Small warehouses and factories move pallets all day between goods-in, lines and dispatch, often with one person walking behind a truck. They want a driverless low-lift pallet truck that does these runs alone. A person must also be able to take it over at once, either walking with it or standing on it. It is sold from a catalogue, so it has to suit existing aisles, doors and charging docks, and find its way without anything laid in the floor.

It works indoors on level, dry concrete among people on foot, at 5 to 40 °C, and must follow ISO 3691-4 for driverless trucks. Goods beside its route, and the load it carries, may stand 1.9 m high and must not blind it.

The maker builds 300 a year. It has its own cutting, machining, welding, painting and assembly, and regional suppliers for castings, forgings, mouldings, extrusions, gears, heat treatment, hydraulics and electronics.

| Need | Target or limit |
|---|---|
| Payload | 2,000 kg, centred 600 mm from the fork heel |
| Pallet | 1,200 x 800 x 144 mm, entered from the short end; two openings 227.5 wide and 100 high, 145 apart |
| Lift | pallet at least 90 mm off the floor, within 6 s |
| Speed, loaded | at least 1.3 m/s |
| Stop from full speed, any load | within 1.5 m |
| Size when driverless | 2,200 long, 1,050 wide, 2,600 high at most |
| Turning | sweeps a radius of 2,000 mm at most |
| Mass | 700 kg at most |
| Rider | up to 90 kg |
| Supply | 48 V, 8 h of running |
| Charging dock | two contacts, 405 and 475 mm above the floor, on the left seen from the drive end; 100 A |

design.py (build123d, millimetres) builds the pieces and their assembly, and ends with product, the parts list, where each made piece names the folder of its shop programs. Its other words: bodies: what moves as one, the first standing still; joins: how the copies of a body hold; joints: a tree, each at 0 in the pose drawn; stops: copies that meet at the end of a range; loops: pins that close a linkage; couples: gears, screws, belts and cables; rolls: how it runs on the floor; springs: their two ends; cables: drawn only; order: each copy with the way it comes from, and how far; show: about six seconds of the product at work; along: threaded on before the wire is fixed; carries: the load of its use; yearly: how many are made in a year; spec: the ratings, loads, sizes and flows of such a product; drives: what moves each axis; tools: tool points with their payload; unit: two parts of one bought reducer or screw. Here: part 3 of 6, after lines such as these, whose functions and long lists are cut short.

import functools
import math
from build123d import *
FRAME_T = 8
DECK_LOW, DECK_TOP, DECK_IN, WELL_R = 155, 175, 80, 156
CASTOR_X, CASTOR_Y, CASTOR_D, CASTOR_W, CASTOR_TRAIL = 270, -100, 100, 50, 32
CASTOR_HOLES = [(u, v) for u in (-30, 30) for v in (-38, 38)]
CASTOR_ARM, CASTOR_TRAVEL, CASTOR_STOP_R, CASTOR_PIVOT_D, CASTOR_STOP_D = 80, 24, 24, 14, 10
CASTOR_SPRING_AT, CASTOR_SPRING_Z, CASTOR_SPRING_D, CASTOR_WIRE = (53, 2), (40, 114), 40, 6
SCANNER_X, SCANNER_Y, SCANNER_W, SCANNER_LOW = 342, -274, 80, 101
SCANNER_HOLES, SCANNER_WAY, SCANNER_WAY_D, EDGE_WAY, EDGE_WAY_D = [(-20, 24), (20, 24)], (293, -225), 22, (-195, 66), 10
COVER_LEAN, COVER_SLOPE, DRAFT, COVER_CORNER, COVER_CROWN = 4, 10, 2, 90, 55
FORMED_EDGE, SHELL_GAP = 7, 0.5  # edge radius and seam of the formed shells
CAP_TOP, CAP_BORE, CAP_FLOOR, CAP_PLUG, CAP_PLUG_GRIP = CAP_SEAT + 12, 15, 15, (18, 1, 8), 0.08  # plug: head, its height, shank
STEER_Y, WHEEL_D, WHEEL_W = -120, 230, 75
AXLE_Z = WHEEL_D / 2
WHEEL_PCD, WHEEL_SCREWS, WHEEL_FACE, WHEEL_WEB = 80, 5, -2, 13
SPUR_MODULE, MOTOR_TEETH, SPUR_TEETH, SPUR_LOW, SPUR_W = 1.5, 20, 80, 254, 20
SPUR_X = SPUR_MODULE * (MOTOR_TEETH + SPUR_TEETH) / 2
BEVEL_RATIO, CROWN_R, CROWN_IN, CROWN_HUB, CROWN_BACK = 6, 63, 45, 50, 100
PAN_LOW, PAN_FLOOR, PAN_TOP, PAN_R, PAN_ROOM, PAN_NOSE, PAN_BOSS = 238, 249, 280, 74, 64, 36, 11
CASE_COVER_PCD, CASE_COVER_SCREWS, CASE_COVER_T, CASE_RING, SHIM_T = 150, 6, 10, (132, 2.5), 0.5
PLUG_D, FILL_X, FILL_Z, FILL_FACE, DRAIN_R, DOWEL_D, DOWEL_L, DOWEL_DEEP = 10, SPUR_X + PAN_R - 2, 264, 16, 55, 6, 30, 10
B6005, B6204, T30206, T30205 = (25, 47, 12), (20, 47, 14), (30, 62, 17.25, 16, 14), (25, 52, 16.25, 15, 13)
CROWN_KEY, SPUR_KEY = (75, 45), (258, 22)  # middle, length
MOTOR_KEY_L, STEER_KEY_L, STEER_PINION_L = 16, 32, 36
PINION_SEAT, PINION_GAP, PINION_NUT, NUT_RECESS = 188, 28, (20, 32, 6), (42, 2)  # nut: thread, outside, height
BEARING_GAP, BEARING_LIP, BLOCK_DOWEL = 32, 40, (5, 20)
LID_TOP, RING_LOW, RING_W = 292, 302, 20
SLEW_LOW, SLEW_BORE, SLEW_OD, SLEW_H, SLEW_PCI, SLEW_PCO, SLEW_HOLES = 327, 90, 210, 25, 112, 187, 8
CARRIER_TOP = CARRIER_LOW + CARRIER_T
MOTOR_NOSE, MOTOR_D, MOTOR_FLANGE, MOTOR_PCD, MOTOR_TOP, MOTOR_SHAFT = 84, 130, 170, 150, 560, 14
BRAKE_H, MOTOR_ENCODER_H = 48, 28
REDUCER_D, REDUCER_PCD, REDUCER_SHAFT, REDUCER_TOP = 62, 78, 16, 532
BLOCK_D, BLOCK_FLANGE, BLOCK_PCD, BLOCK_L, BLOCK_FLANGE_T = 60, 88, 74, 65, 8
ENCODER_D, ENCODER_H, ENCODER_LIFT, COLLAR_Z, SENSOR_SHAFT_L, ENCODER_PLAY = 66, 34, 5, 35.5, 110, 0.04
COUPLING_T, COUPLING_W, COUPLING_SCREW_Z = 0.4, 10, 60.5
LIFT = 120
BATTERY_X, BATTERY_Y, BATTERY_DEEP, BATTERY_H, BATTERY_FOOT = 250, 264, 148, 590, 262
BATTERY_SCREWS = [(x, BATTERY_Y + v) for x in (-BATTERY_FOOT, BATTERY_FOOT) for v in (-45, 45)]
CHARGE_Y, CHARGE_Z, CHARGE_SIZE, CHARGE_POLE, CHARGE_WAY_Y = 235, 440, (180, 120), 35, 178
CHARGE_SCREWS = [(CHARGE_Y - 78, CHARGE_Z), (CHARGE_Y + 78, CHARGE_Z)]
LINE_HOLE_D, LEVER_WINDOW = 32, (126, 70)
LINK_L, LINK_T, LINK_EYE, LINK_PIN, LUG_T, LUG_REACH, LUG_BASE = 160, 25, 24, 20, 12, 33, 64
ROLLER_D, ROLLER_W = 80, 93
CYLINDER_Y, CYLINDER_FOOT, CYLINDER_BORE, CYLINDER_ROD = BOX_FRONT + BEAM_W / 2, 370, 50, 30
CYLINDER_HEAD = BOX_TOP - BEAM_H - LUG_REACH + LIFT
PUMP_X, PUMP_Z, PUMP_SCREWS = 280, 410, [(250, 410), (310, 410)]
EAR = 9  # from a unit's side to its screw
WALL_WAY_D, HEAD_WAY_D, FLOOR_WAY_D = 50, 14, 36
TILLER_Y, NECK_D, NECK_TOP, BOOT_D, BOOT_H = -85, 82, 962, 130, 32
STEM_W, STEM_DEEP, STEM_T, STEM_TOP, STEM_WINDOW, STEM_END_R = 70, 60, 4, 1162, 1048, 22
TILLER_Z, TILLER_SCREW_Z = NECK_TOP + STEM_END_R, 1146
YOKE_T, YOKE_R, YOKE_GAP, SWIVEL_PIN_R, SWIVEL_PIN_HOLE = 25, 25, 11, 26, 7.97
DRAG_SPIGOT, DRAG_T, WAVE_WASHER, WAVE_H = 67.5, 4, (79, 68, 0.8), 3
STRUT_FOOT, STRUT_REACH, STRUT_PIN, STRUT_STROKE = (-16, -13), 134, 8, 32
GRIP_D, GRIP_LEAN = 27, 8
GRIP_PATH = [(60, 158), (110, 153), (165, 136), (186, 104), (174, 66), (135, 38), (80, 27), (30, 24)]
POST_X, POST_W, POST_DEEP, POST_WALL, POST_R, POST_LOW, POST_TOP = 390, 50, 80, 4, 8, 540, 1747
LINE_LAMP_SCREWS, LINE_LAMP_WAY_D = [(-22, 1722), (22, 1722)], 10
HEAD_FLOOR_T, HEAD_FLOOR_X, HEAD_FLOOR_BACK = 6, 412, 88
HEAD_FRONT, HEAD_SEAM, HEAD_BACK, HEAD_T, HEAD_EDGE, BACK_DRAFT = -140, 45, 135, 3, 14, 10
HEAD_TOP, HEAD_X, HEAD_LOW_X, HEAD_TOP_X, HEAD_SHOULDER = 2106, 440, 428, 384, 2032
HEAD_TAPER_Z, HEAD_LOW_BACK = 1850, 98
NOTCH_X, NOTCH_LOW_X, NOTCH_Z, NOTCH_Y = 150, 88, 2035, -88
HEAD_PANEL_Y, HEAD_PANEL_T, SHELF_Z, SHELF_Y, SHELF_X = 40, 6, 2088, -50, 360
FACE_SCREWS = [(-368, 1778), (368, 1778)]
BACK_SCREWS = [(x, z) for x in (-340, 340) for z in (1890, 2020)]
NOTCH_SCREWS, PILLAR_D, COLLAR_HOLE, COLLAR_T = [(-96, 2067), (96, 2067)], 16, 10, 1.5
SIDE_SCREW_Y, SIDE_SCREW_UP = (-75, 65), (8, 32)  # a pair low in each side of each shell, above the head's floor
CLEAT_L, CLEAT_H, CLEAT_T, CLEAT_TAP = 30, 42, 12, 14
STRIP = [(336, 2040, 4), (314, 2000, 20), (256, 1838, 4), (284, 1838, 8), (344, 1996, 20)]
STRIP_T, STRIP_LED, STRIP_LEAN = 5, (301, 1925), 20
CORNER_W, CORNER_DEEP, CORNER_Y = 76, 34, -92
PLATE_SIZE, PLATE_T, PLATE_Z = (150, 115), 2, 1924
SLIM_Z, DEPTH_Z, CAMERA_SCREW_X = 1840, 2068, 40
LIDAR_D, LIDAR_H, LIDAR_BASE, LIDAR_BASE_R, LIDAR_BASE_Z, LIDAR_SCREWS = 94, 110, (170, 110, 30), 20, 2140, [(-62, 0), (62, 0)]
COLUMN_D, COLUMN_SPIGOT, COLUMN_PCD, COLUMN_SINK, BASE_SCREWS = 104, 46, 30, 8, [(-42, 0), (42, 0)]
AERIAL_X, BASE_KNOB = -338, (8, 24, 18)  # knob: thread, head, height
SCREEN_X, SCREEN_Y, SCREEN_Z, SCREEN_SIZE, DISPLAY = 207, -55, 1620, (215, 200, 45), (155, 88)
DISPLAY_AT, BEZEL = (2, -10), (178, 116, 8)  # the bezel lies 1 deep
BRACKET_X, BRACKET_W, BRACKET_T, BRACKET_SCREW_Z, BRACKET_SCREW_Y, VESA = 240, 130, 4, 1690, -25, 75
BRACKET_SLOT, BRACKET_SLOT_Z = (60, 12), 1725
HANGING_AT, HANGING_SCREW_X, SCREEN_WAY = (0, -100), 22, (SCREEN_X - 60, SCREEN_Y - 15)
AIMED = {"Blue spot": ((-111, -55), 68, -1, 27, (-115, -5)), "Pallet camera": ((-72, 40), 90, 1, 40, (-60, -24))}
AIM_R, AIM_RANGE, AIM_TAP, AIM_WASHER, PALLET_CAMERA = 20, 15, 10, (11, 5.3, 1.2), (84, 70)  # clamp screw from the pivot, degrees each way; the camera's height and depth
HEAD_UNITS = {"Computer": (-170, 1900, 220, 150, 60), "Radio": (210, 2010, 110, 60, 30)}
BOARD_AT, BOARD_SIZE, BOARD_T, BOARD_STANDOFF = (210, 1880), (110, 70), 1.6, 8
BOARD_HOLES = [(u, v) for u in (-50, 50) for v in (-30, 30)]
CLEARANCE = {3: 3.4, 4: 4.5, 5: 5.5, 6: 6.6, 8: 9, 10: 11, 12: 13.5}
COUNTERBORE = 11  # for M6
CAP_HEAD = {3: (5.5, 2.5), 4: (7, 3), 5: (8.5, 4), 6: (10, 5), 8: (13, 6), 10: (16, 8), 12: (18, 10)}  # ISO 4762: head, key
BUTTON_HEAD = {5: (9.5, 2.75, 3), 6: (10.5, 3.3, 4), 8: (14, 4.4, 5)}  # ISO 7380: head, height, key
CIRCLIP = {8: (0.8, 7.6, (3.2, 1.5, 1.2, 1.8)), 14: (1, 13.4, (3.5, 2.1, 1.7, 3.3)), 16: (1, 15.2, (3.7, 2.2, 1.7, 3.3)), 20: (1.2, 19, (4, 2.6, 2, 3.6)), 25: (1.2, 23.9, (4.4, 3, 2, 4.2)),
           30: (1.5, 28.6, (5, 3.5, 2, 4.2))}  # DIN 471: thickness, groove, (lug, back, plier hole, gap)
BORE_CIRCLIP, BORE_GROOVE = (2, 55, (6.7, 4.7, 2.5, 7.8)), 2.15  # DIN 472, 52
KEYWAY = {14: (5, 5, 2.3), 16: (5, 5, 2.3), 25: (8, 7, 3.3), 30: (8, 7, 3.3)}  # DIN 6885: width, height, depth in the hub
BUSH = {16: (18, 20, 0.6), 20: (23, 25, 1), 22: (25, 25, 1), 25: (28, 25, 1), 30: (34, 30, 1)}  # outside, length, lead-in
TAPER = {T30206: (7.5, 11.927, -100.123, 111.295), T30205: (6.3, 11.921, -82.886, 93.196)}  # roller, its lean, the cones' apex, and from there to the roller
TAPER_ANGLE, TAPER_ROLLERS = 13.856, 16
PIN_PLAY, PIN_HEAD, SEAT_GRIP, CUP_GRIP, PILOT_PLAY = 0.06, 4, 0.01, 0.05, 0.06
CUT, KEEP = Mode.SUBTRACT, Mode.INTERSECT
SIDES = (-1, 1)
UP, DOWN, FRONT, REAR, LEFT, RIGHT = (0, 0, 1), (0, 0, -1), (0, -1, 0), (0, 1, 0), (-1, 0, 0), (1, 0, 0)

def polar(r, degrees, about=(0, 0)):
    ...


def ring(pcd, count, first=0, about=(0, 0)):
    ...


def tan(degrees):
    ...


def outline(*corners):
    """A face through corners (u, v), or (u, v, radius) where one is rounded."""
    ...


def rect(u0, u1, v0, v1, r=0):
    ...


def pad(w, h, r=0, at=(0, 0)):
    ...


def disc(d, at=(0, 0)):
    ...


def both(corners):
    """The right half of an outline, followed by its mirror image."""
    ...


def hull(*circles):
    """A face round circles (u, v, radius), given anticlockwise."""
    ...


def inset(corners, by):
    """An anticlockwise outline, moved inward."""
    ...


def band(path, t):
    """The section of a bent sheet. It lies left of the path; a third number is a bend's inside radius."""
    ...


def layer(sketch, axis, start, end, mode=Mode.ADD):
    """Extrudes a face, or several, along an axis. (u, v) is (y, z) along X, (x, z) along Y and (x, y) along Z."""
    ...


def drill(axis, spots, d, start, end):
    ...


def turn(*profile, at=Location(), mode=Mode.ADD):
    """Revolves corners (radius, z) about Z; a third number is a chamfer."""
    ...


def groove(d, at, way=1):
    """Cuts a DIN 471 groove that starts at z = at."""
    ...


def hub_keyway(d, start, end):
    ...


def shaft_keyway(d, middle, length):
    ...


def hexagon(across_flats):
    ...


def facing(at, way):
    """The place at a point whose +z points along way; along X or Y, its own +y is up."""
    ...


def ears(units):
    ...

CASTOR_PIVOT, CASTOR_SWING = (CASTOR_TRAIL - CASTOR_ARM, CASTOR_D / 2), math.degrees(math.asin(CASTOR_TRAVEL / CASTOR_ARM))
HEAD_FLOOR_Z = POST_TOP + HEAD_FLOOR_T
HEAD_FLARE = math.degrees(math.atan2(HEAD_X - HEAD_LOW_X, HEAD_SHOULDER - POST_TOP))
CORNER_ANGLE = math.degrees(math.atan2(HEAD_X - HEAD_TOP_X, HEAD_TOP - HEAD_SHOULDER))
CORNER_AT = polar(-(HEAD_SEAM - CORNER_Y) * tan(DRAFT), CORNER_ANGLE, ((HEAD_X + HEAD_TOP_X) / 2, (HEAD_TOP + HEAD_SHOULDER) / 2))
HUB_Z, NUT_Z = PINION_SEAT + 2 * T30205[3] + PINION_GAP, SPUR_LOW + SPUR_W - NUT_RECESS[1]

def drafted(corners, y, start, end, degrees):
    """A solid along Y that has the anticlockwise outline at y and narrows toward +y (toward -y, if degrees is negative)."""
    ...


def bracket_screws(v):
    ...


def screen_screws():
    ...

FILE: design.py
def make_head_panel():
    """The gantry's cross beam; its shelf carries the lidar and the aerial."""
    front, under = HEAD_PANEL_Y - HEAD_PANEL_T, SHELF_Z - HEAD_PANEL_T
    with BuildPart() as panel:
        layer(band([(HEAD_PANEL_Y, HEAD_FLOOR_Z), (HEAD_PANEL_Y, SHELF_Z, HEAD_PANEL_T), (SHELF_Y, SHELF_Z)], HEAD_PANEL_T), "X", -HEAD_FLOOR_X, HEAD_FLOOR_X)
        layer(outline(*both([(HEAD_FLOOR_X, HEAD_FLOOR_Z), (HEAD_FLOOR_X, SHELF_Z - 75, 10), (SHELF_X, SHELF_Z - 15), (SHELF_X, SHELF_Z)])), "Y", SHELF_Y, HEAD_PANEL_Y, KEEP)
        drill("Y", ears(HEAD_UNITS), 5, front, HEAD_PANEL_Y)
        drill("Y", BACK_SCREWS + NOTCH_SCREWS, CLEARANCE[6], front, HEAD_PANEL_Y)
        drill("Y", [(BOARD_AT[0] + u, BOARD_AT[1] + v) for u, v in BOARD_HOLES], 3, front, HEAD_PANEL_Y)
        drill("Z", [(0, 0)], HEAD_WAY_D, under, SHELF_Z)
        drill("Z", ring(COLUMN_PCD, 3, 90), 6, under, SHELF_Z)
        drill("Z", [(AERIAL_X, 0)], 8, under, SHELF_Z)
    return panel.part


def head_outline(wall, low):
    flare = tan(HEAD_FLARE)
    corners = inset(both([(HEAD_LOW_X - (POST_TOP - 1600) * flare, 1600), (HEAD_X, HEAD_SHOULDER, 34), (HEAD_TOP_X, HEAD_TOP, 34)]), wall)
    foot = (corners[0][0] + (low - corners[0][1]) * flare, low)
    return both([foot, *corners[1:3]])


@functools.cache
def head_body(end, wall=0.0, low=POST_TOP, past=0.0):
    """All that the head's front or rear shell encloses, or the room behind its wall. It is open below and at the seam."""
    way = -1 if end < HEAD_SEAM else 1
    face = end - way * wall
    with BuildPart() as body:
        add(drafted(head_outline(wall, low - 40), HEAD_SEAM, HEAD_SEAM - way * past, face, BACK_DRAFT if way > 0 else -DRAFT))
        layer(rect(-500, 500, -200, 200), "Z", low - 50, low, CUT)
        if way > 0:
            slope = (HEAD_BACK - HEAD_LOW_BACK) / (HEAD_TAPER_Z - POST_TOP)
            shift = wall * math.hypot(1, slope)
            layer(outline((HEAD_LOW_BACK - shift - 80 * slope, POST_TOP - 80), (300, POST_TOP - 80), (HEAD_BACK - shift + 80 * slope, HEAD_TAPER_Z + 80)), "X", -500, 500, CUT)
        rim = [e for e in body.edges() if e.bounding_box().max.Z > low + 1 and min(way * (v.Y - HEAD_SEAM) for v in e.vertices()) > 10]
        fillet(rim, HEAD_EDGE - wall)
        if way < 0:
            lean = (NOTCH_X - NOTCH_LOW_X) / (HEAD_TOP - NOTCH_Z)
            notch = inset(both([(NOTCH_LOW_X, NOTCH_Z, 10), (NOTCH_X + 40 * lean, HEAD_TOP + 40)]), -wall)
            skin = body.part.shell()
            add(drafted(notch, NOTCH_Y, HEAD_FRONT - 5, NOTCH_Y + wall, DRAFT), mode=CUT)
            fillet([e for e in body.edges() if abs(e.center().X) < NOTCH_X + 20 and e.center().Y < NOTCH_Y + 10 and e.center().Z > NOTCH_Z - 10
                    and max(abs(v.X) for v in e.vertices()) < NOTCH_X + 20 and skin.distance_to(e @ 0.5) < 0.01], FORMED_EDGE - wall)
    return body.part


def corner_at(side):
    """On the head's cut corner, with +z out of it."""
    return Pos(side * CORNER_AT[0], 0, CORNER_AT[1]) * Rot(0, side * (90 - CORNER_ANGLE), 0)


def corner_notch(side):
    return corner_at(side) * (Plane.XZ.offset(-CORNER_Y) * rect(-CORNER_W / 2, CORNER_W / 2, -CORNER_DEEP, 14, 7))


def strip_outline(side):
    return outline(*((side * u, v, r) for u, v, r in STRIP))


def camera_screws(z):
    return [(side * CAMERA_SCREW_X, z) for side in SIDES]


def seam_slot(x, wide):
    """In the front shell's top, open to the seam"""
    r = wide / 2
    return Pos(x, 0) * outline(*both([(r, -r, r), (r, HEAD_SEAM + 15, 4)]))


def head_slots():
    return {"lidar's column": seam_slot(0, COLUMN_SPIGOT + 2), "aerial": seam_slot(AERIAL_X, HEAD_WAY_D)}


def cleats(y):
    """On the head's floor, against the inside of a shell's left and right side, with +x outward."""
    draft = BACK_DRAFT if y > HEAD_SEAM else -DRAFT
    x = HEAD_LOW_X + HEAD_FLOOR_T * tan(HEAD_FLARE) - (HEAD_T + (y - HEAD_SEAM) * tan(draft)) / math.cos(math.radians(HEAD_FLARE))
    return [Pos(side * x, y, HEAD_FLOOR_Z) * Rot(0, 0, 90 - side * (90 - draft)) for side in SIDES]


def cleat_holes():
    return [Rot(0, HEAD_FLARE, 0) * facing((0, 0, up), RIGHT) for up in SIDE_SCREW_UP]


def side_seats(y):
    """On the outside of a shell."""
    return [at * hole * Pos(0, 0, HEAD_T) for at in cleats(y) for hole in cleat_holes()]


def side_holes(y):
    with Locations(side_seats(y)):
        Cylinder(COLLAR_HOLE / 2, 4 * HEAD_T, mode=CUT)


def make_shell_cleat():
    """Its leaning edge takes a shell's two side screws."""
    with BuildPart() as cleat:
        layer(outline((-CLEAT_L, 0), (0, 0), (CLEAT_H * tan(HEAD_FLARE), CLEAT_H), (-CLEAT_L + 10, CLEAT_H, 6)), "Y", -CLEAT_T / 2, CLEAT_T / 2)
        with Locations(cleat_holes()):
            Cylinder(3, 2 * CLEAT_TAP, mode=CUT)
    return cleat.part


def make_head_front():
    """Slides off forward, with the lidar and the aerial left in place."""
    with BuildPart() as shell:
        add(head_body(HEAD_FRONT))
        add(head_body(HEAD_FRONT, HEAD_T, POST_TOP - 5, 5), mode=CUT)
        layer([strip_outline(side) for side in SIDES], "Y", HEAD_FRONT, HEAD_FRONT + HEAD_T, CUT)
        extrude([corner_notch(side) for side in SIDES], amount=60, dir=FRONT, mode=CUT)
        drill("Y", FACE_SCREWS + NOTCH_SCREWS, COLLAR_HOLE, HEAD_FRONT, NOTCH_Y + HEAD_T)
        side_holes(SIDE_SCREW_Y[0])
        drill("Y", camera_screws(SLIM_Z) + camera_screws(DEPTH_Z), CLEARANCE[4], HEAD_FRONT, NOTCH_Y + HEAD_T)
        drill("Y", [(0, SLIM_Z), (0, DEPTH_Z)], 12, HEAD_FRONT, NOTCH_Y + HEAD_T)
        layer([*head_slots().values()], "Z", SHELF_Z, HEAD_TOP + 1, CUT)
    return shell.part


def make_head_rear():
    with BuildPart() as shell:
        add(head_body(HEAD_BACK, past=-SHELL_GAP))
        add(head_body(HEAD_BACK, HEAD_T, POST_TOP - 5, 5), mode=CUT)
        drill("Y", BACK_SCREWS, COLLAR_HOLE, HEAD_BACK - HEAD_T, HEAD_BACK)
        side_holes(SIDE_SCREW_Y[1])
    return shell.part


def pillar(long):
    with BuildPart() as post:
        turn((0, 0), (PILLAR_D / 2, 0, 0.5), (PILLAR_D / 2, long, 0.5), (0, long))
        drill("Z", [(0, 0)], 6, 0, 14)
        drill("Z", [(0, 0)], 6, long - 14, long)
    return post.part


def make_rear_pillar():
    return pillar(HEAD_BACK - HEAD_T - HEAD_PANEL_Y)


def make_front_pillar():
    return pillar(HEAD_PANEL_Y - HEAD_PANEL_T - NOTCH_Y - HEAD_T)


def make_shell_collar():
    """Takes the screw's load off the plastic; z = 0 is the shell's outside."""
    bore, neck = CLEARANCE[6] / 2, (COLLAR_HOLE - 1) / 2
    with BuildPart() as collar:
        turn((bore, -HEAD_T), (neck, -HEAD_T), (neck, 0), (PILLAR_D / 2, 0), (PILLAR_D / 2, COLLAR_T, 0.5), (bore, COLLAR_T))
    return collar.part


def make_strip_lens():
    """The right one; turned over, it is the left one."""
    with BuildPart() as lens:
        layer(outline(*inset(STRIP, 0.1)), "Y", -STRIP_T / 2, STRIP_T / 2)
    return lens.part


def make_corner_lens():
    """Fills the notch in the head's corner; hollow, for its LED strip."""
    u, front = CORNER_W / 2 - 0.1, HEAD_FRONT - 2
    with BuildPart() as lens:
        layer(rect(-u, u, -CORNER_DEEP + 0.1, 2, 7), "Y", front, CORNER_Y)
        fillet(lens.edges().group_by(Axis.Y)[0], 4)
        layer(rect(3 - u, u - 3, 3 - CORNER_DEEP, -1, 4), "Y", front + 3, CORNER_Y, CUT)
    return lens.part


def make_number_plate():
    with BuildPart() as plate:
        layer(pad(*PLATE_SIZE, 4), "Y", -PLATE_T, 0)
    return plate.part


def make_lidar_column():
    """z = 0 is the shelf's top."""
    seat, top = HEAD_TOP + 1 - SHELF_Z, LIDAR_BASE_Z - SHELF_Z
    with BuildPart() as column:
        turn((7, 0, 2.5), (COLUMN_SPIGOT / 2, 0, 1), (COLUMN_SPIGOT / 2, seat), (COLUMN_D / 2, seat, 1), (COLUMN_D / 2, top, 1), (7, top, 0.5))
        drill("Z", ring(COLUMN_PCD, 3, 90), CLEARANCE[6], 0, top)
        drill("Z", ring(COLUMN_PCD, 3, 90), COUNTERBORE, top - COLUMN_SINK, top)
        drill("Z", BASE_SCREWS, 6, top - 14, top)
    return column.part


def make_lidar_base():
    long, wide, high = LIDAR_BASE
    with BuildPart() as base:
        layer(pad(long, wide, LIDAR_BASE_R), "Z", 0, high)
        drill("Z", [(0, 0)], HEAD_WAY_D, 0, high)
        drill("Z", BASE_SCREWS, CLEARANCE[6], 0, high)
        drill("Z", BASE_SCREWS, COUNTERBORE, high - 10, high)
        drill("Z", LIDAR_SCREWS, 5, high - 12, high)
        drill("X", [(0, high / 2)], BASE_KNOB[0], -long / 2, 14 - long / 2)
    return base.part


def make_screen_bracket():
    with BuildPart() as bracket:
        layer(band([(BRACKET_SCREW_Y + 15, POST_TOP), (SCREEN_Y, POST_TOP, BRACKET_T), (SCREEN_Y, BRACKET_SCREW_Z - VESA - 15)], BRACKET_T), "X", BRACKET_X - BRACKET_W / 2, BRACKET_X + BRACKET_W / 2)
        drill("Z", bracket_screws(BRACKET_SCREW_Y), CLEARANCE[5], POST_TOP - BRACKET_T, POST_TOP)
        drill("Y", screen_screws(), CLEARANCE[4], SCREEN_Y, SCREEN_Y + BRACKET_T)
        layer(pad(*BRACKET_SLOT, BRACKET_SLOT[1] / 2, (BRACKET_X, BRACKET_SLOT_Z)), "Y", SCREEN_Y, SCREEN_Y + BRACKET_T, CUT)
    return bracket.part


def make_lamp_board():
    with BuildPart() as board:
        layer(pad(*BOARD_SIZE), "Z", 0, BOARD_T)
        drill("Z", BOARD_HOLES, 3.2, 0, BOARD_T)
    return board.part


# ======== Bought: standard parts
@functools.cache
def make_cap_screw(d, length):
    head, key = CAP_HEAD[d]
    with BuildPart() as screw:
        turn((0, -length), (d / 2, -length, d / 14), (d / 2, 0), (head / 2, 0), (head / 2, d, d / 10), (0, d))
        layer(hexagon(key), "Z", d * 0.45, d, CUT)
    return screw.part


@functools.cache
def make_button_screw(d, length):
    head, high, key = BUTTON_HEAD[d]
    with BuildPart() as screw:
        turn((0, -length), (d / 2, -length, d / 14), (d / 2, 0), (head / 2, 0), (head / 2, high * 0.2), (head * 0.4, high * 0.68), (key * 0.62, high), (0, high))
        layer(hexagon(key), "Z", high * 0.35, high, CUT)
    return screw.part


def make_nut(d, across_flats, high):
    with BuildPart() as nut:
        layer(hexagon(across_flats), "Z", 0, high)
        drill("Z", [(0, 0)], d, 0, high)
    return nut.part


def make_nylon_nut(d, across_flats):
    with BuildPart() as nut:
        layer(hexagon(across_flats), "Z", 0, 0.9 * d)
        turn((0, 0.9 * d), (0.47 * across_flats, 0.9 * d), (0.47 * across_flats, 1.2 * d, 0.07 * across_flats), (0, 1.2 * d))
        drill("Z", [(0, 0)], d, 0, 1.2 * d)
    return nut.part


def make_washer(outside, bore, t):
    with BuildPart() as washer:
        turn((bore / 2, 0), (outside / 2, 0), (outside / 2, t), (bore / 2, t))
    return washer.part


def make_oil_plug():
    with BuildPart() as plug:
        turn((0, -8), (PLUG_D / 2, -8, 0.7), (PLUG_D / 2, -1.5), (PLUG_D / 2 - 0.8, -1.5), (PLUG_D / 2 - 0.8, 0), (7, 0), (7, 3, 0.5), (0, 3))
        layer(hexagon(5), "Z", -2, 3, CUT)
    return plug.part


def make_breather():
    with BuildPart() as breather:
        layer(hexagon(14), "Z", 0, 7)
        turn((0, -8), (PLUG_D / 2, -8, 0.7), (PLUG_D / 2, 0), (0, 0))
        drill("Z", [(0, 0)], 4, -8, 5.5)
        drill("Y", [(0, 4)], 2.5, -7, 7)
    return breather.part


def make_pinion_nut():
    d, outside, high = PINION_NUT
    with BuildPart() as nut:
        turn((d / 2, 0), (outside / 2, 0, 0.5), (outside / 2, high, 1.5), (d / 2, high))
        layer([pad(4, 4, 0, at) for at in ring(outside, 4)], "Z", 0, high, CUT)
    return nut.part


def make_wave_washer():
    """Three waves, at its working height."""
    outside, bore, t = WAVE_WASHER
    rise = (WAVE_H - t) / 2
    rims = [Edge.make_spline([(*polar(d / 2, angle), rise + polar(rise, 3 * angle)[0]) for angle in range(0, 360, 10)], periodic=True) for d in (bore, outside)]
    with BuildPart() as washer:
        extrude(Face.make_surface_from_curves(*rims), amount=t, dir=UP)
    return washer.part


def make_box_plug():
    r = LINE_HOLE_D / 2
    with BuildPart() as plug:
        turn((r - 3, -2), (r + 2, -2, 1), (r + 2, 0), (r, 0), (r, FRAME_T), (r + 2, FRAME_T), (r + 2, FRAME_T + 1.5, 1), (0, FRAME_T + 1.5), (0, FRAME_T - 1), (r - 3, FRAME_T - 1))
    return plug.part


def make_cap_plug():
    """Keeps the cover's screw in its cap. Its head bears on z = 0."""
    (head, high, long), r = CAP_PLUG, (CAP_BORE + CAP_PLUG_GRIP) / 2
    with BuildPart() as plug:
        turn((r - 1.2, -long), (r, -long, 0.6), (r, 0), (head / 2, 0), (head / 2, high, 0.6), (0, high), (0, 0), (r - 1.2, 0))
    return plug.part


def make_case_o_ring():
    bore, cord = CASE_RING
    with BuildPart() as o_ring:
        Torus((bore + cord) / 2, cord / 2)
    return o_ring.part


@functools.cache
def make_set_screw(d, length):
    with BuildPart() as screw:
        turn((0, -length), (d / 2, -length, d / 6), (d / 2, 0, d / 14), (0, 0))
        layer(hexagon(d / 2), "Z", -length / 3, 0, CUT)
    return screw.part


def make_standoff():
    with BuildPart() as standoff:
        layer(hexagon(5.5), "Z", 0, BOARD_STANDOFF)
        layer(disc(3), "Z", -6, 0)
        drill("Z", [(0, 0)], 3, 2, BOARD_STANDOFF)
    return standoff.part


def make_dowel(d, length):
    with BuildPart() as dowel:
        turn((0, 0), (d / 2, 0, d / 10), (d / 2, length, d / 10), (0, length))
    return dowel.part


def make_grommet(hole, wall, lip):
    """It lines a hole from z = 0 to the wall's thickness."""
    r = hole / 2
    with BuildPart() as grommet:
        turn((r - lip, -lip, lip / 3), (r + lip, -lip, lip / 2), (r + lip, 0), (r, 0), (r, wall), (r + lip, wall), (r + lip, wall + lip, lip / 2), (r - lip, wall + lip, lip / 3))
    return grommet.part


@functools.cache
def make_circlip(d):
    """It sits on the groove's floor, and thins toward its lugs."""
    t, floor, (lug, back, hole, gap) = CIRCLIP[d]
    inner, across = floor / 2, gap / 2 + hole
    down = math.sqrt((inner + lug - hole) ** 2 - across**2)
    with BuildPart() as clip:
        with BuildSketch() as flat:
            with Locations((0, 0.2 * back)):
                Circle(inner + 0.8 * back)
            with Locations((-across, -0.6 * inner), (across, -0.6 * inner)):
                Rectangle(2 * hole, inner + lug, align=(Align.CENTER, Align.MAX))
            Circle(inner + lug, mode=KEEP)
            Circle(inner, mode=CUT)
            Rectangle(gap, inner + 2 * lug, align=(Align.CENTER, Align.MAX), mode=CUT)
            fillet(flat.vertices(), 0.15 * back)
            with Locations((-across, -down), (across, -down)):
                Circle(hole / 2, mode=CUT)
        extrude(amount=t)
    return clip.part

def make_bore_circlip():
    t, floor, (lug, back, hole, gap) = BORE_CIRCLIP
    outer = floor / 2
    reach, across = outer - lug + hole, gap / 2 + hole
    swing = math.asin(across / reach)
    with BuildPart() as clip:
        with BuildSketch() as flat:
            Circle(outer + back)
            with Locations((0, -0.2 * back)):
                Circle(outer - 0.8 * back, mode=CUT)
            with Locations(Rot(0, 0, math.degrees(swing))):
                with Locations((-gap / 4, -outer)):
                    Rectangle(2 * hole + gap / 2, 2 * lug)
            mirror(about=Plane.YZ)
            Circle(outer, mode=KEEP)
            Rectangle(gap, 2 * outer, align=(Align.CENTER, Align.MAX), mode=CUT)
            fillet(flat.vertices(), 0.2 * back)
            with Locations([(side * across, -reach * math.cos(swing)) for side in SIDES]):
                Circle(hole / 2, mode=CUT)
        extrude(amount=t)
    return clip.part


STANDING = (Align.CENTER, Align.CENTER, Align.MIN)


@functools.cache
def make_bush(d):
    """Rolled from strip; it stands on z = 0."""
    outside, long, lead = BUSH[d]
    with BuildPart() as bush:
        Cylinder(outside / 2, long, align=STANDING)
        chamfer(bush.edges().filter_by(GeomType.CIRCLE), lead, lead * tan(20), reference=bush.faces().filter_by(GeomType.CYLINDER)[0])
        Cylinder(d / 2, 3 * long, mode=CUT)
        chamfer(bush.edges().filter_by(GeomType.CIRCLE).filter_by(lambda e: abs(e.radius - d / 2) < 0.01), 0.1 * (outside - d))
        with Locations((0, -outside / 2, 0)):
            Box(0.1 + 0.008 * outside, outside, 3 * long, mode=CUT)
    return bush.part


def make_key(d, length):
    w, h, deep = KEYWAY[d]
    with BuildPart() as key:
        layer(pad(w, length, w / 2), "Y", d / 2 + deep - h - 0.2, d / 2 + deep - 0.2)
    return key.part


@functools.cache
def make_inner_ring(size):
    bore, outside, wide = size
    land = bore / 2 + (outside - bore) * 0.16
    with BuildPart() as race:
        turn((bore / 2, 0, 0.4), (land, 0), (land, wide * 0.3), (land + 2, wide / 2), (land, wide * 0.7), (land, wide), (bore / 2, wide, 0.4))
    return race.part


@functools.cache
def make_outer_ring(size):
    """With its balls and seals."""
    bore, outside, wide = size
    land, lip = bore / 2 + (outside - bore) * 0.16 + 0.05, outside / 2 - 3.5
    with BuildPart() as race:
        turn((land, 0.5), (lip, 0.5), (lip, 0), (outside / 2, 0, 0.4), (outside / 2, wide, 0.4), (lip, wide), (lip, wide - 0.5), (land, wide - 0.5), (land, wide * 0.7), (land + 2, wide / 2), (land, wide * 0.3))
    return race.part


def make_cup(size):
    """A taper bearing's outer ring, its back on z = 0."""
    (_, outside, _, _, wide), apex = size, TAPER[size][2]
    with BuildPart() as cup:
        Cylinder(outside / 2, wide, align=STANDING)
        fillet(cup.edges().filter_by(GeomType.CIRCLE).sort_by(Axis.Z)[0], 1)
        Cone(0.04 - apex * tan(TAPER_ANGLE), 0.04 + (wide - apex) * tan(TAPER_ANGLE), wide, align=STANDING, mode=CUT)
    return cup.part


def make_cone(size):
    """A taper bearing's inner ring with its rollers and cage."""
    (bore, outside, total, wide, _), (roller, lean, apex, far) = size, TAPER[size]
    half, long, low, high = TAPER_ANGLE - lean, 0.68 * wide, total - 0.87 * wide, total - 0.19 * wide
    r_low, r_high = [(z - apex) * tan(lean - half) + 0.05 for z in (low, high)]
    cage, flare = (bore + outside) / 4 + 0.2 * roller, 0.41 * wide * tan(lean)
    with BuildPart() as cone:
        with Locations((0, 0, (low + high) / 2)):
            Cone(cage - flare, cage + flare, 0.82 * wide)
            Cone(cage - flare - 0.12 * roller, cage + flare - 0.12 * roller, 0.82 * wide, mode=CUT)
        with Locations([Rot(0, 0, 360 * k / TAPER_ROLLERS) * Pos(0, 0, apex) * Rot(0, lean, 0) * Pos(0, 0, far) for k in range(TAPER_ROLLERS)]):
            Cone((far - long / 2) * tan(half), (far + long / 2) * tan(half), long)
        turn((bore / 2, total - wide), (r_low + 0.12 * roller, total - wide), (r_low + 0.12 * roller, low), (r_low, low), (r_high, high), (r_high + 0.35 * roller, high), (r_high + 0.35 * roller, total), (bore / 2, total))
        fillet(cone.edges().filter_by(GeomType.CIRCLE).group_by(Axis.Z)[-1].sort_by(SortBy.RADIUS)[0], 1)
    return cone.part


def make_seal(size):
    bore, outside, wide = size
    with BuildPart() as seal:
        turn((bore / 2, 0), (outside / 2, 0, 0.5), (outside / 2, wide), (outside / 2 - 1.5, wide), (outside / 2 - 1.5, 2), (bore / 2 + 2, 2), (bore / 2 + 2, wide - 2), (bore / 2, wide - 2))
    return seal.part


# ======== Bought: drive parts
def make_drive_wheel():
    half, tread = WHEEL_W / 2, WHEEL_D / 2 - 20
    with BuildPart() as wheel:
        turn((25, WHEEL_FACE - WHEEL_WEB), (tread - 9, WHEEL_FACE - WHEEL_WEB), (tread - 9, -half), (tread, -half), (WHEEL_D / 2, 3 - half, 3), (WHEEL_D / 2, half - 3, 3), (tread, half), (tread - 9, half), (tread - 9, WHEEL_FACE), (25, WHEEL_FACE, 1))
        drill("Z", ring(WHEEL_PCD, WHEEL_SCREWS, 90), CLEARANCE[12], -half, half)
    return wheel.part


def make_roller():
    half, seat, bore = ROLLER_W / 2, ROLLER_W / 2 - B6204[2], (B6204[1] - SEAT_GRIP) / 2
    with BuildPart() as roller:
        turn((20, -seat), (bore, -seat), (bore, -half, 0.8), (ROLLER_D / 2, -half, 3), (ROLLER_D / 2, half, 3), (bore, half, 0.8), (bore, seat), (20, seat))
    return roller.part


def make_crown_wheel():
    face = lambda r: SPUR_X + r / BEVEL_RATIO + 0.3
    with BuildPart() as crown:
        turn((15, CROWN_HUB, 0.5), (26, CROWN_HUB, 1), (26, 88), (CROWN_IN - 2, 88), (CROWN_IN, face(CROWN_IN)), (CROWN_R, face(CROWN_R)), (CROWN_R, 98, 1), (19, 98), (19, CROWN_BACK), (15, CROWN_BACK, 0.5))
        hub_keyway(T30206[0], CROWN_HUB, CROWN_BACK)
    return crown.part


def make_bevel_pinion():
    """A shim on its shoulder sets its mounting distance."""
    r, low, top, shoulder, thread_r = (T30205[0] + SEAT_GRIP) / 2, AXLE_Z + CROWN_IN, AXLE_Z + CROWN_R + 2, PINION_SEAT - SHIM_T, PINION_NUT[0] / 2
    with BuildPart() as pinion:
        turn((0, low), (CROWN_IN / BEVEL_RATIO, low), ((CROWN_R + 2) / BEVEL_RATIO, top), (15.5, top + 2), (15.5, shoulder), (r, shoulder), (r, NUT_Z - 1.5, 0.8), (thread_r, NUT_Z - 1.5), (thread_r, PAN_TOP - 1, 0.6), (0, PAN_TOP - 1))
        shaft_keyway(T30205[0], *SPUR_KEY)
    return pinion.part


def make_slewing_inner():
    with BuildPart() as race:
        turn((SLEW_BORE / 2, 0, 1), (72, 0), (72, 6), (79, 13), (72, 20), (72, SLEW_H - 1), (SLEW_BORE / 2, SLEW_H - 1, 1))
        drill("Z", ring(SLEW_PCI, SLEW_HOLES), CLEARANCE[8], 0, SLEW_H)
        drill("Z", ring(SLEW_PCI, SLEW_HOLES), 14, SLEW_H - 10, SLEW_H)
    return race.part


def make_slewing_outer():
    with BuildPart() as race:
        turn((72.1, 1), (SLEW_OD / 2, 1, 1), (SLEW_OD / 2, SLEW_H, 1), (72.1, SLEW_H), (72.1, 20), (79.1, 13), (72.1, 6))
        drill("Z", ring(SLEW_PCO, SLEW_HOLES, 22.5), 8, 0, SLEW_H)
    return race.part


def make_traction_stator():
    flange, r, nose = CARRIER_TOP + 12, MOTOR_D / 2, (MOTOR_NOSE - PILOT_PLAY) / 2
    with BuildPart() as stator:
        turn((17.55, LID_TOP + 4), (nose, LID_TOP + 4, 1), (nose, CARRIER_TOP), (MOTOR_FLANGE / 2, CARRIER_TOP), (MOTOR_FLANGE / 2, flange, 1), (r, flange), (r, MOTOR_TOP, 3), (10.05, MOTOR_TOP),
             (10.05, MOTOR_TOP - 18), (37, MOTOR_TOP - 18), (37, flange + 8), (17.55, flange + 8))
        layer(rect(-r - 22, -r + 12, -35, 35, 4), "Z", MOTOR_TOP - 56, MOTOR_TOP - 6)  # terminal box
        drill("Z", ring(MOTOR_PCD, 4, 45), CLEARANCE[8], CARRIER_TOP, flange)
    return stator.part


def make_traction_rotor():
    shoulder, top = SPUR_LOW + SPUR_W + 2, MOTOR_TOP + BRAKE_H + MOTOR_ENCODER_H - 6
    with BuildPart() as rotor:
        turn((0, SPUR_LOW - 3), (MOTOR_SHAFT / 2, SPUR_LOW - 3, 0.6), (MOTOR_SHAFT / 2, shoulder), (17.5, shoulder, 1), (17.5, CARRIER_TOP + 20.1), (36, CARRIER_TOP + 20.1), (36, MOTOR_TOP - 18.1), (10, MOTOR_TOP - 18.1), (10, top), (0, top))
        groove(MOTOR_SHAFT, SPUR_LOW, -1)
        shaft_keyway(MOTOR_SHAFT, SPUR_LOW + 11, MOTOR_KEY_L)
    return rotor.part


def make_traction_brake():
    with BuildPart() as brake:
        turn((10.5, 0), (60, 0), (60, 8), (52, 8), (52, 15), (60, 15), (60, BRAKE_H, 2), (10.5, BRAKE_H))
    return brake.part


def make_traction_encoder():
    with BuildPart() as encoder:
        turn((10.5, 0), (29, 0), (29, MOTOR_ENCODER_H, 2), (0, MOTOR_ENCODER_H), (0, MOTOR_ENCODER_H - 4), (10.5, MOTOR_ENCODER_H - 4))
    return encoder.part


def make_steering_motor():
    """z = 0 is the carrier's top."""
    top, pilot = REDUCER_TOP - CARRIER_TOP, (BEARING_LIP - PILOT_PLAY) / 2
    with BuildPart() as motor:
        turn((11.05, -8), (pilot, -8, 0.5), (pilot, 0), (45, 0), (45, 8, 1), (REDUCER_D / 2, 8), (REDUCER_D / 2, 66), (28, 66), (28, 70), (0, 70), (0, 30), (16, 30), (16, 20), (11.05, 20))
        layer(pad(58, 58, 16), "Z", 70, top)
        drill("Z", ring(REDUCER_PCD, 4), CLEARANCE[6], 0, 8)
    return motor.part


def make_steering_output():
    low = RING_LOW - 1 - CARRIER_TOP
    with BuildPart() as shaft:
        turn((0, low - 4), (REDUCER_SHAFT / 2, low - 4, 0.6), (REDUCER_SHAFT / 2, low + STEER_PINION_L), (11, low + STEER_PINION_L), (11, 20.1), (15.9, 20.1), (15.9, 29.9), (0, 29.9))
        groove(REDUCER_SHAFT, low, -1)
        shaft_keyway(REDUCER_SHAFT, low + STEER_PINION_L / 2, STEER_KEY_L)
    return shaft.part


def make_encoder_body():
    with BuildPart() as body:
        turn((16.1, 0), (ENCODER_D / 2, 0, 1), (ENCODER_D / 2, ENCODER_H - 4, 2), (16.1, ENCODER_H - 4), (16.1, 20), (18.1, 20), (18.1, 10), (16.1, 10))
    return body.part


def make_encoder_coupling():
    """A leaf spring under the encoder's body: it holds the body against turning only. z = 0 is the block's end."""
    r, screw = BLOCK_D / 2, COUPLING_SCREW_Z - BLOCK_L
    with BuildPart() as coupling:
        layer(disc(BLOCK_D - 8), "Z", ENCODER_LIFT - COUPLING_T, ENCODER_LIFT)
        layer(band([(r, screw - 4), (r, ENCODER_LIFT - COUPLING_T, 1), (-r, ENCODER_LIFT - COUPLING_T, 1), (-r, screw - 4)][::-1], COUPLING_T), "Y", -COUPLING_W / 2, COUPLING_W / 2)
        drill("Z", [(0, 0)], 36, 0, ENCODER_LIFT)
        drill("X", [(0, screw)], CLEARANCE[3], -BLOCK_D, BLOCK_D)
    return coupling.part


def make_encoder_hub():
    """The set screw in its collar grips the shaft."""
    with BuildPart() as hub:
        turn((B6005[0] / 2, 1, 0.5), (16, 1), (16, 10.1), (18, 10.1), (18, 19.9), (16, 19.9), (16, ENCODER_H - 3), (19, ENCODER_H - 3), (19, ENCODER_H + 6), (B6005[0] / 2, ENCODER_H + 6))
        drill("Y", [(0, COLLAR_Z)], 4, 0, 20)
    return hub.part


def make_castor_plate():
    with BuildPart() as plate:
        layer(pad(85, 100, 8), "Z", DECK_LOW - 12, DECK_LOW)
        turn((10.05, 135), (36, 135, 2), (36, DECK_LOW - 12), (10.05, DECK_LOW - 12))
        turn((0, 141), (16, 141), (16, 151), (0, 151), mode=CUT)
        drill("Z", CASTOR_HOLES, 10, DECK_LOW - 12, DECK_LOW)
    return plate.part


def make_castor_fork():
    """Swivels under the plate; it carries the arm's pivot and stop pin, and the springs' upper seats."""
    half, (y, z), (spring_x, spring_y), seat, r = CASTOR_W / 2 + 0.8, CASTOR_PIVOT, CASTOR_SPRING_AT, CASTOR_SPRING_Z[1], CASTOR_SPRING_D / 2
    with BuildPart() as fork:
        turn((0, 126), (40, 126), (40, 134.9, 2), (10, 134.9), (10, 141.1), (15.9, 141.1), (15.9, 150), (0, 150))
        layer(outline((y - 14, z - 14, 12), (y + 22, z - 14, 12), (y + 22, 134), (y + 8, 134), (y - 14, 100, 20)), "X", -half, half)
        for side in SIDES:
            layer(outline(*((side * u, v) for u, v in ((half + 1, seat), (spring_x + r, seat), (spring_x + r, seat + 8), (38, 134), (half + 1, 134)))), "Y", spring_y - r, spring_y + r)
        layer([disc(CASTOR_PIVOT_D, CASTOR_PIVOT), disc(CASTOR_STOP_D, polar(CASTOR_STOP_R, 90, CASTOR_PIVOT))], "X", -half - 8, half + 8)
    return fork.part


def make_castor_arm():
    """Carries the wheel and the springs' lower seats. The ends of its slot are its stops."""
    half, axle, (spring_x, spring_y), seat, r = CASTOR_W / 2 + 1, (CASTOR_TRAIL, CASTOR_D / 2), CASTOR_SPRING_AT, CASTOR_SPRING_Z[0], CASTOR_SPRING_D / 2
    slot = [polar(CASTOR_STOP_R, 90 - share * CASTOR_SWING, CASTOR_PIVOT) for share in (0, 0.5, 1)]
    with BuildPart() as arm:
        for side in SIDES:
            layer(hull((*CASTOR_PIVOT, 18), (*axle, 18), (*slot[1], 16)), "X", side * half, side * (half + 6))
            layer(rect(side * half, side * (spring_x + r), spring_y - r, spring_y + r, 4), "Z", seat - 8, seat)
        layer(disc(15, axle), "X", -half - 6, half + 6)
        drill("X", [CASTOR_PIVOT], CASTOR_PIVOT_D + 0.1, -CASTOR_W, CASTOR_W)
        with BuildSketch(Plane.YZ):
            SlotArc(Edge.make_three_point_arc(*slot), CASTOR_STOP_D + 0.06)
        extrude(amount=CASTOR_W, both=True, mode=CUT)
    return arm.part


def make_castor_spring():
    return make_washer(CASTOR_SPRING_D, CASTOR_SPRING_D - 2 * CASTOR_WIRE, CASTOR_SPRING_Z[1] - CASTOR_SPRING_Z[0])


def make_castor_wheel():
    half = CASTOR_W / 2
    with BuildPart() as wheel:
        turn((7.55, -half - 0.8), (16, -half - 0.8), (16, 6 - half), (34, 6 - half), (34, -half), (CASTOR_D / 2, -half, 3), (CASTOR_D / 2, half, 3), (34, half), (34, half - 6), (16, half - 6), (16, half + 0.8), (7.55, half + 0.8))
    return wheel.part


def cylinder_eye(z, way):
    layer(outline((-22, z - way * 22, 22), (22, z - way * 22, 22), (22, z + way * 31), (-22, z + way * 31)), "X", -LINK_T / 2, LINK_T / 2)
    drill("X", [(0, z)], LINK_PIN, -LINK_T, LINK_T)


CLOSED = CYLINDER_HEAD - CYLINDER_FOOT - LIFT  # pin to pin
PISTON_Z, PISTON_L, PORT_Z = 70, 45, 55


def make_cylinder_barrel():
    bore, gland = CYLINDER_BORE / 2, PISTON_Z + PISTON_L + LIFT
    with BuildPart() as barrel:
        turn((0, 30), (bore + 5, 30, 2), (bore + 5, CLOSED - 45, 2), (CYLINDER_ROD / 2 + 0.05, CLOSED - 45), (CYLINDER_ROD / 2 + 0.05, gland), (bore, gland), (bore, PISTON_Z), (0, PISTON_Z))
        layer(disc(24, (0, PORT_Z)), "X", 0, 42)  # G 3/8 port with a hose-burst valve
        cylinder_eye(0, 1)
    return barrel.part


def make_cylinder_rod():
    """Drawn closed."""
    with BuildPart() as rod:
        turn((0, PISTON_Z), (CYLINDER_BORE / 2 - 0.05, PISTON_Z, 1), (CYLINDER_BORE / 2 - 0.05, PISTON_Z + PISTON_L), (CYLINDER_ROD / 2, PISTON_Z + PISTON_L), (CYLINDER_ROD / 2, CLOSED - 30), (0, CLOSED - 30))
        cylinder_eye(CLOSED, -1)
    return rod.part


def make_power_pack():
    """Tank below, valve block in the middle, motor above; the block's back lies on y = 0."""
    with BuildPart() as pack:
        layer(rect(-50, 50, -115, 0, 3), "Z", -30, 30)
        turn((0, -150), (50, -150, 10), (50, -30), (0, -30), at=Pos(0, -62))
        turn((0, 30), (46, 30), (46, 45), (52, 45), (52, 200, 8), (0, 200), at=Pos(0, -62))
        layer(disc(22, (-80, 0)), "X", -62, -50)  # pressure port
        layer(disc(34, (0, 0)), "Y", -160, -115)  # lowering valve
        drill("Y", [(x - PUMP_X, z - PUMP_Z) for x, z in PUMP_SCREWS], 10, -20, 0)
    return pack.part


# ======== Bought: electrics
def make_unit(w, h, deep, fins=0):
    """A control unit that stands on z = 0, with two ears and a row of sockets along its lower side."""
    with BuildPart() as unit:
        layer(pad(w + 4 * EAR, min(h, 30), 4), "Z", 0, 4)
        layer(pad(w, h, 4), "Z", 0, deep)
        layer([pad(4, h - 30, 0, ((k - (fins - 1) / 2) * 12, 6)) for k in range(fins)] or pad(w - 20, h - 16, 2), "Z", deep - (10 if fins else 1), deep, CUT)
        layer(rect(8 - w / 2, w / 2 - 8, -h / 2 - 8, -h / 2), "Z", 6, deep - 6)
        drill("Z", [(side * (w / 2 + EAR), 0) for side in SIDES], CLEARANCE[5], 0, 4)
    return unit.part


def make_battery():
    with BuildPart() as battery:
        layer(pad(2 * BATTERY_X, BATTERY_DEEP, 6), "Z", 0, BATTERY_H)
        layer(pad(2 * BATTERY_FOOT + 22, BATTERY_DEEP - 20, 6), "Z", 0, 4)
        layer([rect(side * 110, side * 230, 400, 460, 4) for side in SIDES], "Y", -BATTERY_DEEP / 2 - 22, 0)  # charging and power sockets
        drill("Z", [(x, y - BATTERY_Y) for x, y in BATTERY_SCREWS], CLEARANCE[8], 0, 4)
    return battery.part


def make_charge_plate():
    with BuildPart() as plate:
        layer(pad(*CHARGE_SIZE, 6), "Z", 0, 22)
        chamfer(plate.edges().group_by(Axis.Z)[-1], 4)
        layer([disc(15, (CHARGE_Y - CHARGE_WAY_Y, side * CHARGE_POLE)) for side in SIDES], "Z", -FRAME_T - 2, 0)  # these insulate the leads from the box
        drill("Z", [(y - CHARGE_Y, 0) for y, _ in CHARGE_SCREWS], CLEARANCE[6], 0, 22)
        drill("Z", [(y - CHARGE_Y, 0) for y, _ in CHARGE_SCREWS], 11, 12, 22)
    return plate.part


def make_charge_strip():
    with BuildPart() as strip:
        layer(pad(CHARGE_SIZE[0] - 24, 24, 3), "Z", 0, 4)
    return strip.part


def make_scanner():
    """Hangs by its top; its window looks toward -y and both sides."""
    with BuildPart() as scanner:
        layer(outline((-SCANNER_W / 2, -SCANNER_W / 2, 30), (SCANNER_W / 2, -SCANNER_W / 2, 30), (SCANNER_W / 2 - 8, 34, 5), (8 - SCANNER_W / 2, 34, 5)), "Z", DECK_LOW - 24, DECK_LOW)
        turn((0, SCANNER_LOW), (29, SCANNER_LOW, 2), (35, DECK_LOW - 24), (0, DECK_LOW - 24), at=Pos(0, -3))
        drill("Z", SCANNER_HOLES, 5, DECK_LOW - 12, DECK_LOW)
    return scanner.part


def make_barrel_sensor(d, long):
    """Its sensing face lies on z = 0."""
    with BuildPart() as sensor:
        turn((0, -long), (d / 3, -long), (d / 3, -0.8 * long), (d / 2, -0.8 * long), (d / 2, 0, 0.5), (0, 0))
    return sensor.part


def make_panel_device(d, deep, bezel, high):
    """A horn, button or lamp whose bezel lies on z = 0."""
    with BuildPart() as device:
        turn((0, -deep), (d / 2, -deep, 0.5), (d / 2, 0), (bezel / 2, 0), (bezel / 2, high, high / 2), (d / 2 - 2, high), (d / 2 - 2, high - 0.6), (0, high - 0.6))
    return device.part


def make_stop_body():
    with BuildPart() as body:
        turn((0, -47), (10.5, -47), (10.5, -16), (11, -16), (11, 0), (14.75, 0), (14.75, 11, 1), (0, 11))
    return body.part


def make_stop_head():
    with BuildPart() as head:
        turn((0, 11), (9, 11), (9, 20), (20, 20, 1), (20, 33), (14, 39), (0, 39))
    return head.part


def make_key_switch():
    with BuildPart() as switch:
        turn((0, -47), (10.5, -47), (10.5, -16), (11, -16), (11, 0), (14.75, 0), (14.75, 12, 2), (0, 12))
        layer(pad(9, 2), "Z", 6, 12, CUT)
    return switch.part


def make_camera(w, h, deep):
    """Its back lies on z = 0."""
    with BuildPart() as camera:
        layer(pad(w, h, h / 2 - 2), "Z", 0, deep)
        drill("Z", [(u, 0) for u in (-w / 3, -w / 9, w / 3)], h / 2, deep - 1.5, deep)
        drill("Z", camera_screws(0), 4, 0, 8)
    return camera.part


def aim_holes(name):
    """(y, z) of the pivot screw and the clamp screw in each side of an aimed unit."""
    return [(0, 0), polar(AIM_R, 90 - AIMED[name][3])]


def tap_sides(name):
    for side in SIDES:
        drill("X", aim_holes(name), 5, side * AIMED[name][1] / 2, side * (AIMED[name][1] / 2 - AIM_TAP))


def make_blue_spot():
    half = AIMED["Blue spot"][1] / 2
    with BuildPart() as lamp:
        turn((0, -30), (22, -30), (32, -10), (32, 25), (27, 25), (27, 22), (0, 22), at=facing((0, 0, 0), FRONT))
        layer(hull(*((*at, 8) for at in aim_holes("Blue spot"))), "X", -half, half)
        tap_sides("Blue spot")
    return lamp.part


def make_spot_lens():
    with BuildPart() as lens:
        turn((0, 22), (27, 22), (27, 25), (16, 30), (0, 32))
    return lens.part


def make_hanging_camera():
    with BuildPart() as camera:
        layer(pad(30, 24, 4), "Z", -36, -5)
        layer(pad(60, 40, 8), "Z", -68, -34)
        turn((0, -88), (12, -88, 3), (17, -68), (0, -68))
        layer(pad(58, 30, 4), "Z", -10, 0)
        drill("Z", [(side * HANGING_SCREW_X, 0) for side in SIDES], 5, -10, 0)
    return camera.part


def make_pallet_camera():
    half, (high, deep) = AIMED["Pallet camera"][1] / 2, PALLET_CAMERA
    with BuildPart() as camera:
        layer(pad(deep, high, 6), "X", -half, half)
        drill("Y", [(-24, 0), (24, 0)], 26, -deep / 2, 3 - deep / 2)
        tap_sides("Pallet camera")
    return camera.part


def make_line_lamp():
    """Its foot lies on z = 0; it shines down and outward."""
    with BuildPart() as lamp:
        layer(pad(60, 22, 4), "Z", 0, 4)
        layer(pad(24, 18, 2), "Z", 0, 20)
        turn((0, -70), (14, -70, 1), (14, 18, 3), (0, 18), at=Pos(0, 0, 18) * Rot(-90 - 6, 0, 0))
        drill("Z", [(y, 0) for y, _ in LINE_LAMP_SCREWS], CLEARANCE[4], 0, 4)
    return lamp.part


def make_led_strip(long):
    with BuildPart() as strip:
        layer(pad(10, long), "Z", 0, 3)
    return strip.part


def make_screen():
    w, h, deep = SCREEN_SIZE
    with BuildPart() as screen:
        layer(pad(w, h, 14), "Y", -deep, 0)
        fillet(screen.edges().group_by(Axis.Y)[0], 5)
        layer(pad(*BEZEL, DISPLAY_AT), "Y", -deep, 1 - deep, CUT)
        layer(pad(*DISPLAY, 0, DISPLAY_AT), "Y", -deep, 3 - deep, CUT)
        drill("Y", [(u * (w / 2 - 16), v * (h / 2 - 14)) for u in SIDES for v in SIDES], 9, -deep, 2 - deep)
        drill("Y", [(x - SCREEN_X, z - SCREEN_Z) for x, z in screen_screws()], 4, -10, 0)
    return screen.part


def make_display():
    with BuildPart() as glass:
        layer(pad(*DISPLAY, 0, DISPLAY_AT), "Y", 1.5 - SCREEN_SIZE[2], 3 - SCREEN_SIZE[2])
    return glass.part


def make_lidar_foot():
    with BuildPart() as foot:
        turn((0, 0), (LIDAR_D / 2, 0), (LIDAR_D / 2, 22, 1), (0, 22))
        layer(pad(2 * LIDAR_SCREWS[1][0] + 16, 24, 6), "Z", 0, 4)
        drill("Z", LIDAR_SCREWS, CLEARANCE[5], 0, 4)
    return foot.part


def make_lidar_dome():
    with BuildPart() as dome:
        turn((0, 22), (LIDAR_D / 2 - 2, 22), (LIDAR_D / 2 - 2, LIDAR_H - 22), (LIDAR_D / 2, LIDAR_H - 22), (LIDAR_D / 2, LIDAR_H, 5), (0, LIDAR_H))
    return dome.part


def make_base_knob():
    d, head, high = BASE_KNOB
    with BuildPart() as knob:
        turn((0, -10), (d / 2, -10, 0.6), (d / 2, 0), (head / 2, 0, 1), (head / 2, high, 3), (0, high))
    return knob.part


def make_aerial():
    with BuildPart() as aerial:
        turn((0, -10), (4, -10), (4, 0), (6, 0), (6, 45), (2.5, 55), (2, 150), (0, 150))
    return aerial.part


# ======== Bought: tiller parts. The head is drawn about the stem's top, and leans forward above it.
LEAN = Rot(GRIP_LEAN, 0, 0)


def make_tiller_head():
    spigot = (STEM_W - 2 * STEM_T - 0.6, STEM_DEEP - 2 * STEM_T - 0.6)
    with BuildPart() as pod:
        layer(outline(*both([(42, -6), (46, 22, 20), (112, 40, 10), (112, 66, 10), (46, 112, 30), (42, 205)])), "Y", -34, 34)
        fillet([e for e in pod.edges() if e.bounding_box().size.Y < 0.01 and 0 < e.center().Z < 200], 9)
    with BuildPart() as loop:
        with BuildLine(Plane.XZ) as path:
            Spline(*GRIP_PATH)
        with BuildSketch(Plane(origin=path.line @ 0, z_dir=path.line % 0)):
            Circle(GRIP_D / 2)
        sweep(path=path.line)
    with BuildPart() as head:
        add(LEAN * pod.part)
        add([LEAN * loop.part, LEAN * Rot(0, 0, 180) * loop.part])
        layer(pad(200, 200), "Z", -20, 0, CUT)
        layer(pad(*spigot, 5), "Z", -30, 0)
        for side in SIDES:
            drill("X", [(0, TILLER_SCREW_Z - STEM_TOP)], 6, side * 18, side * STEM_W)
    return head.part


def make_belly_button():
    with BuildPart() as button:
        layer(outline((-34, 205), (34, 205), (26, 238, 14), (-40, 244, 18)), "X", -41, 41)
        fillet([e for e in button.edges() if e.bounding_box().size.X < 0.01 and e.center().Z > 206], 6)
    return button.part


def make_throttle_wing():
    """The right one."""
    with BuildPart() as wing:
        layer(outline((44, 135), (60, 135, 4), (70, 175, 10), (92, 192, 5), (88, 208, 6), (43, 200)), "Y", -24, 24)
        fillet([e for e in wing.edges() if e.bounding_box().size.Y < 0.01 and e.center().X > 46], 3)
        add(LEAN.inverse() * make_tiller_head(), mode=CUT)
    return wing.part.solids().sort_by(SortBy.VOLUME)[-1]


def make_horn_key():
    with BuildPart() as key:
        layer(pad(62, 32, 8, (0, 154)), "Y", -41, -34)
        fillet(key.edges().group_by(Axis.Y)[0], 3)
    return key.part


def make_lift_key():
    with BuildPart() as key:
        layer(pad(20, 30, 6), "Y", -38, -34)
    return key.part


def make_boot():
    """Its lip is 5% smaller than the neck."""
    with BuildPart() as boot:
        turn((BOOT_D / 2 - 3, 0), (BOOT_D / 2, 0), (BOOT_D / 2, 9, 2), (BOOT_D / 2 - 8, 13), (BOOT_D / 2 - 8, 21, 2), (NECK_D / 2 + 5, BOOT_H - 4), (NECK_D / 2 + 4, BOOT_H + 4, 1), (NECK_D / 2 - 2.2, BOOT_H + 4),
             (NECK_D / 2 - 2.2, BOOT_H - 6), (BOOT_D / 2 - 11, 19), (BOOT_D / 2 - 11, 11), (BOOT_D / 2 - 3, 7))
    return boot.part


def strut_eye(z, way):
    layer(outline((-7, z - way * 7, 7), (7, z - way * 7, 7), (7, z + way * 12), (-7, z + way * 12)), "X", -(YOKE_GAP - 1) / 2, (YOKE_GAP - 1) / 2)
    drill("X", [(0, z)], STRUT_PIN + 0.1, -YOKE_GAP, YOKE_GAP)
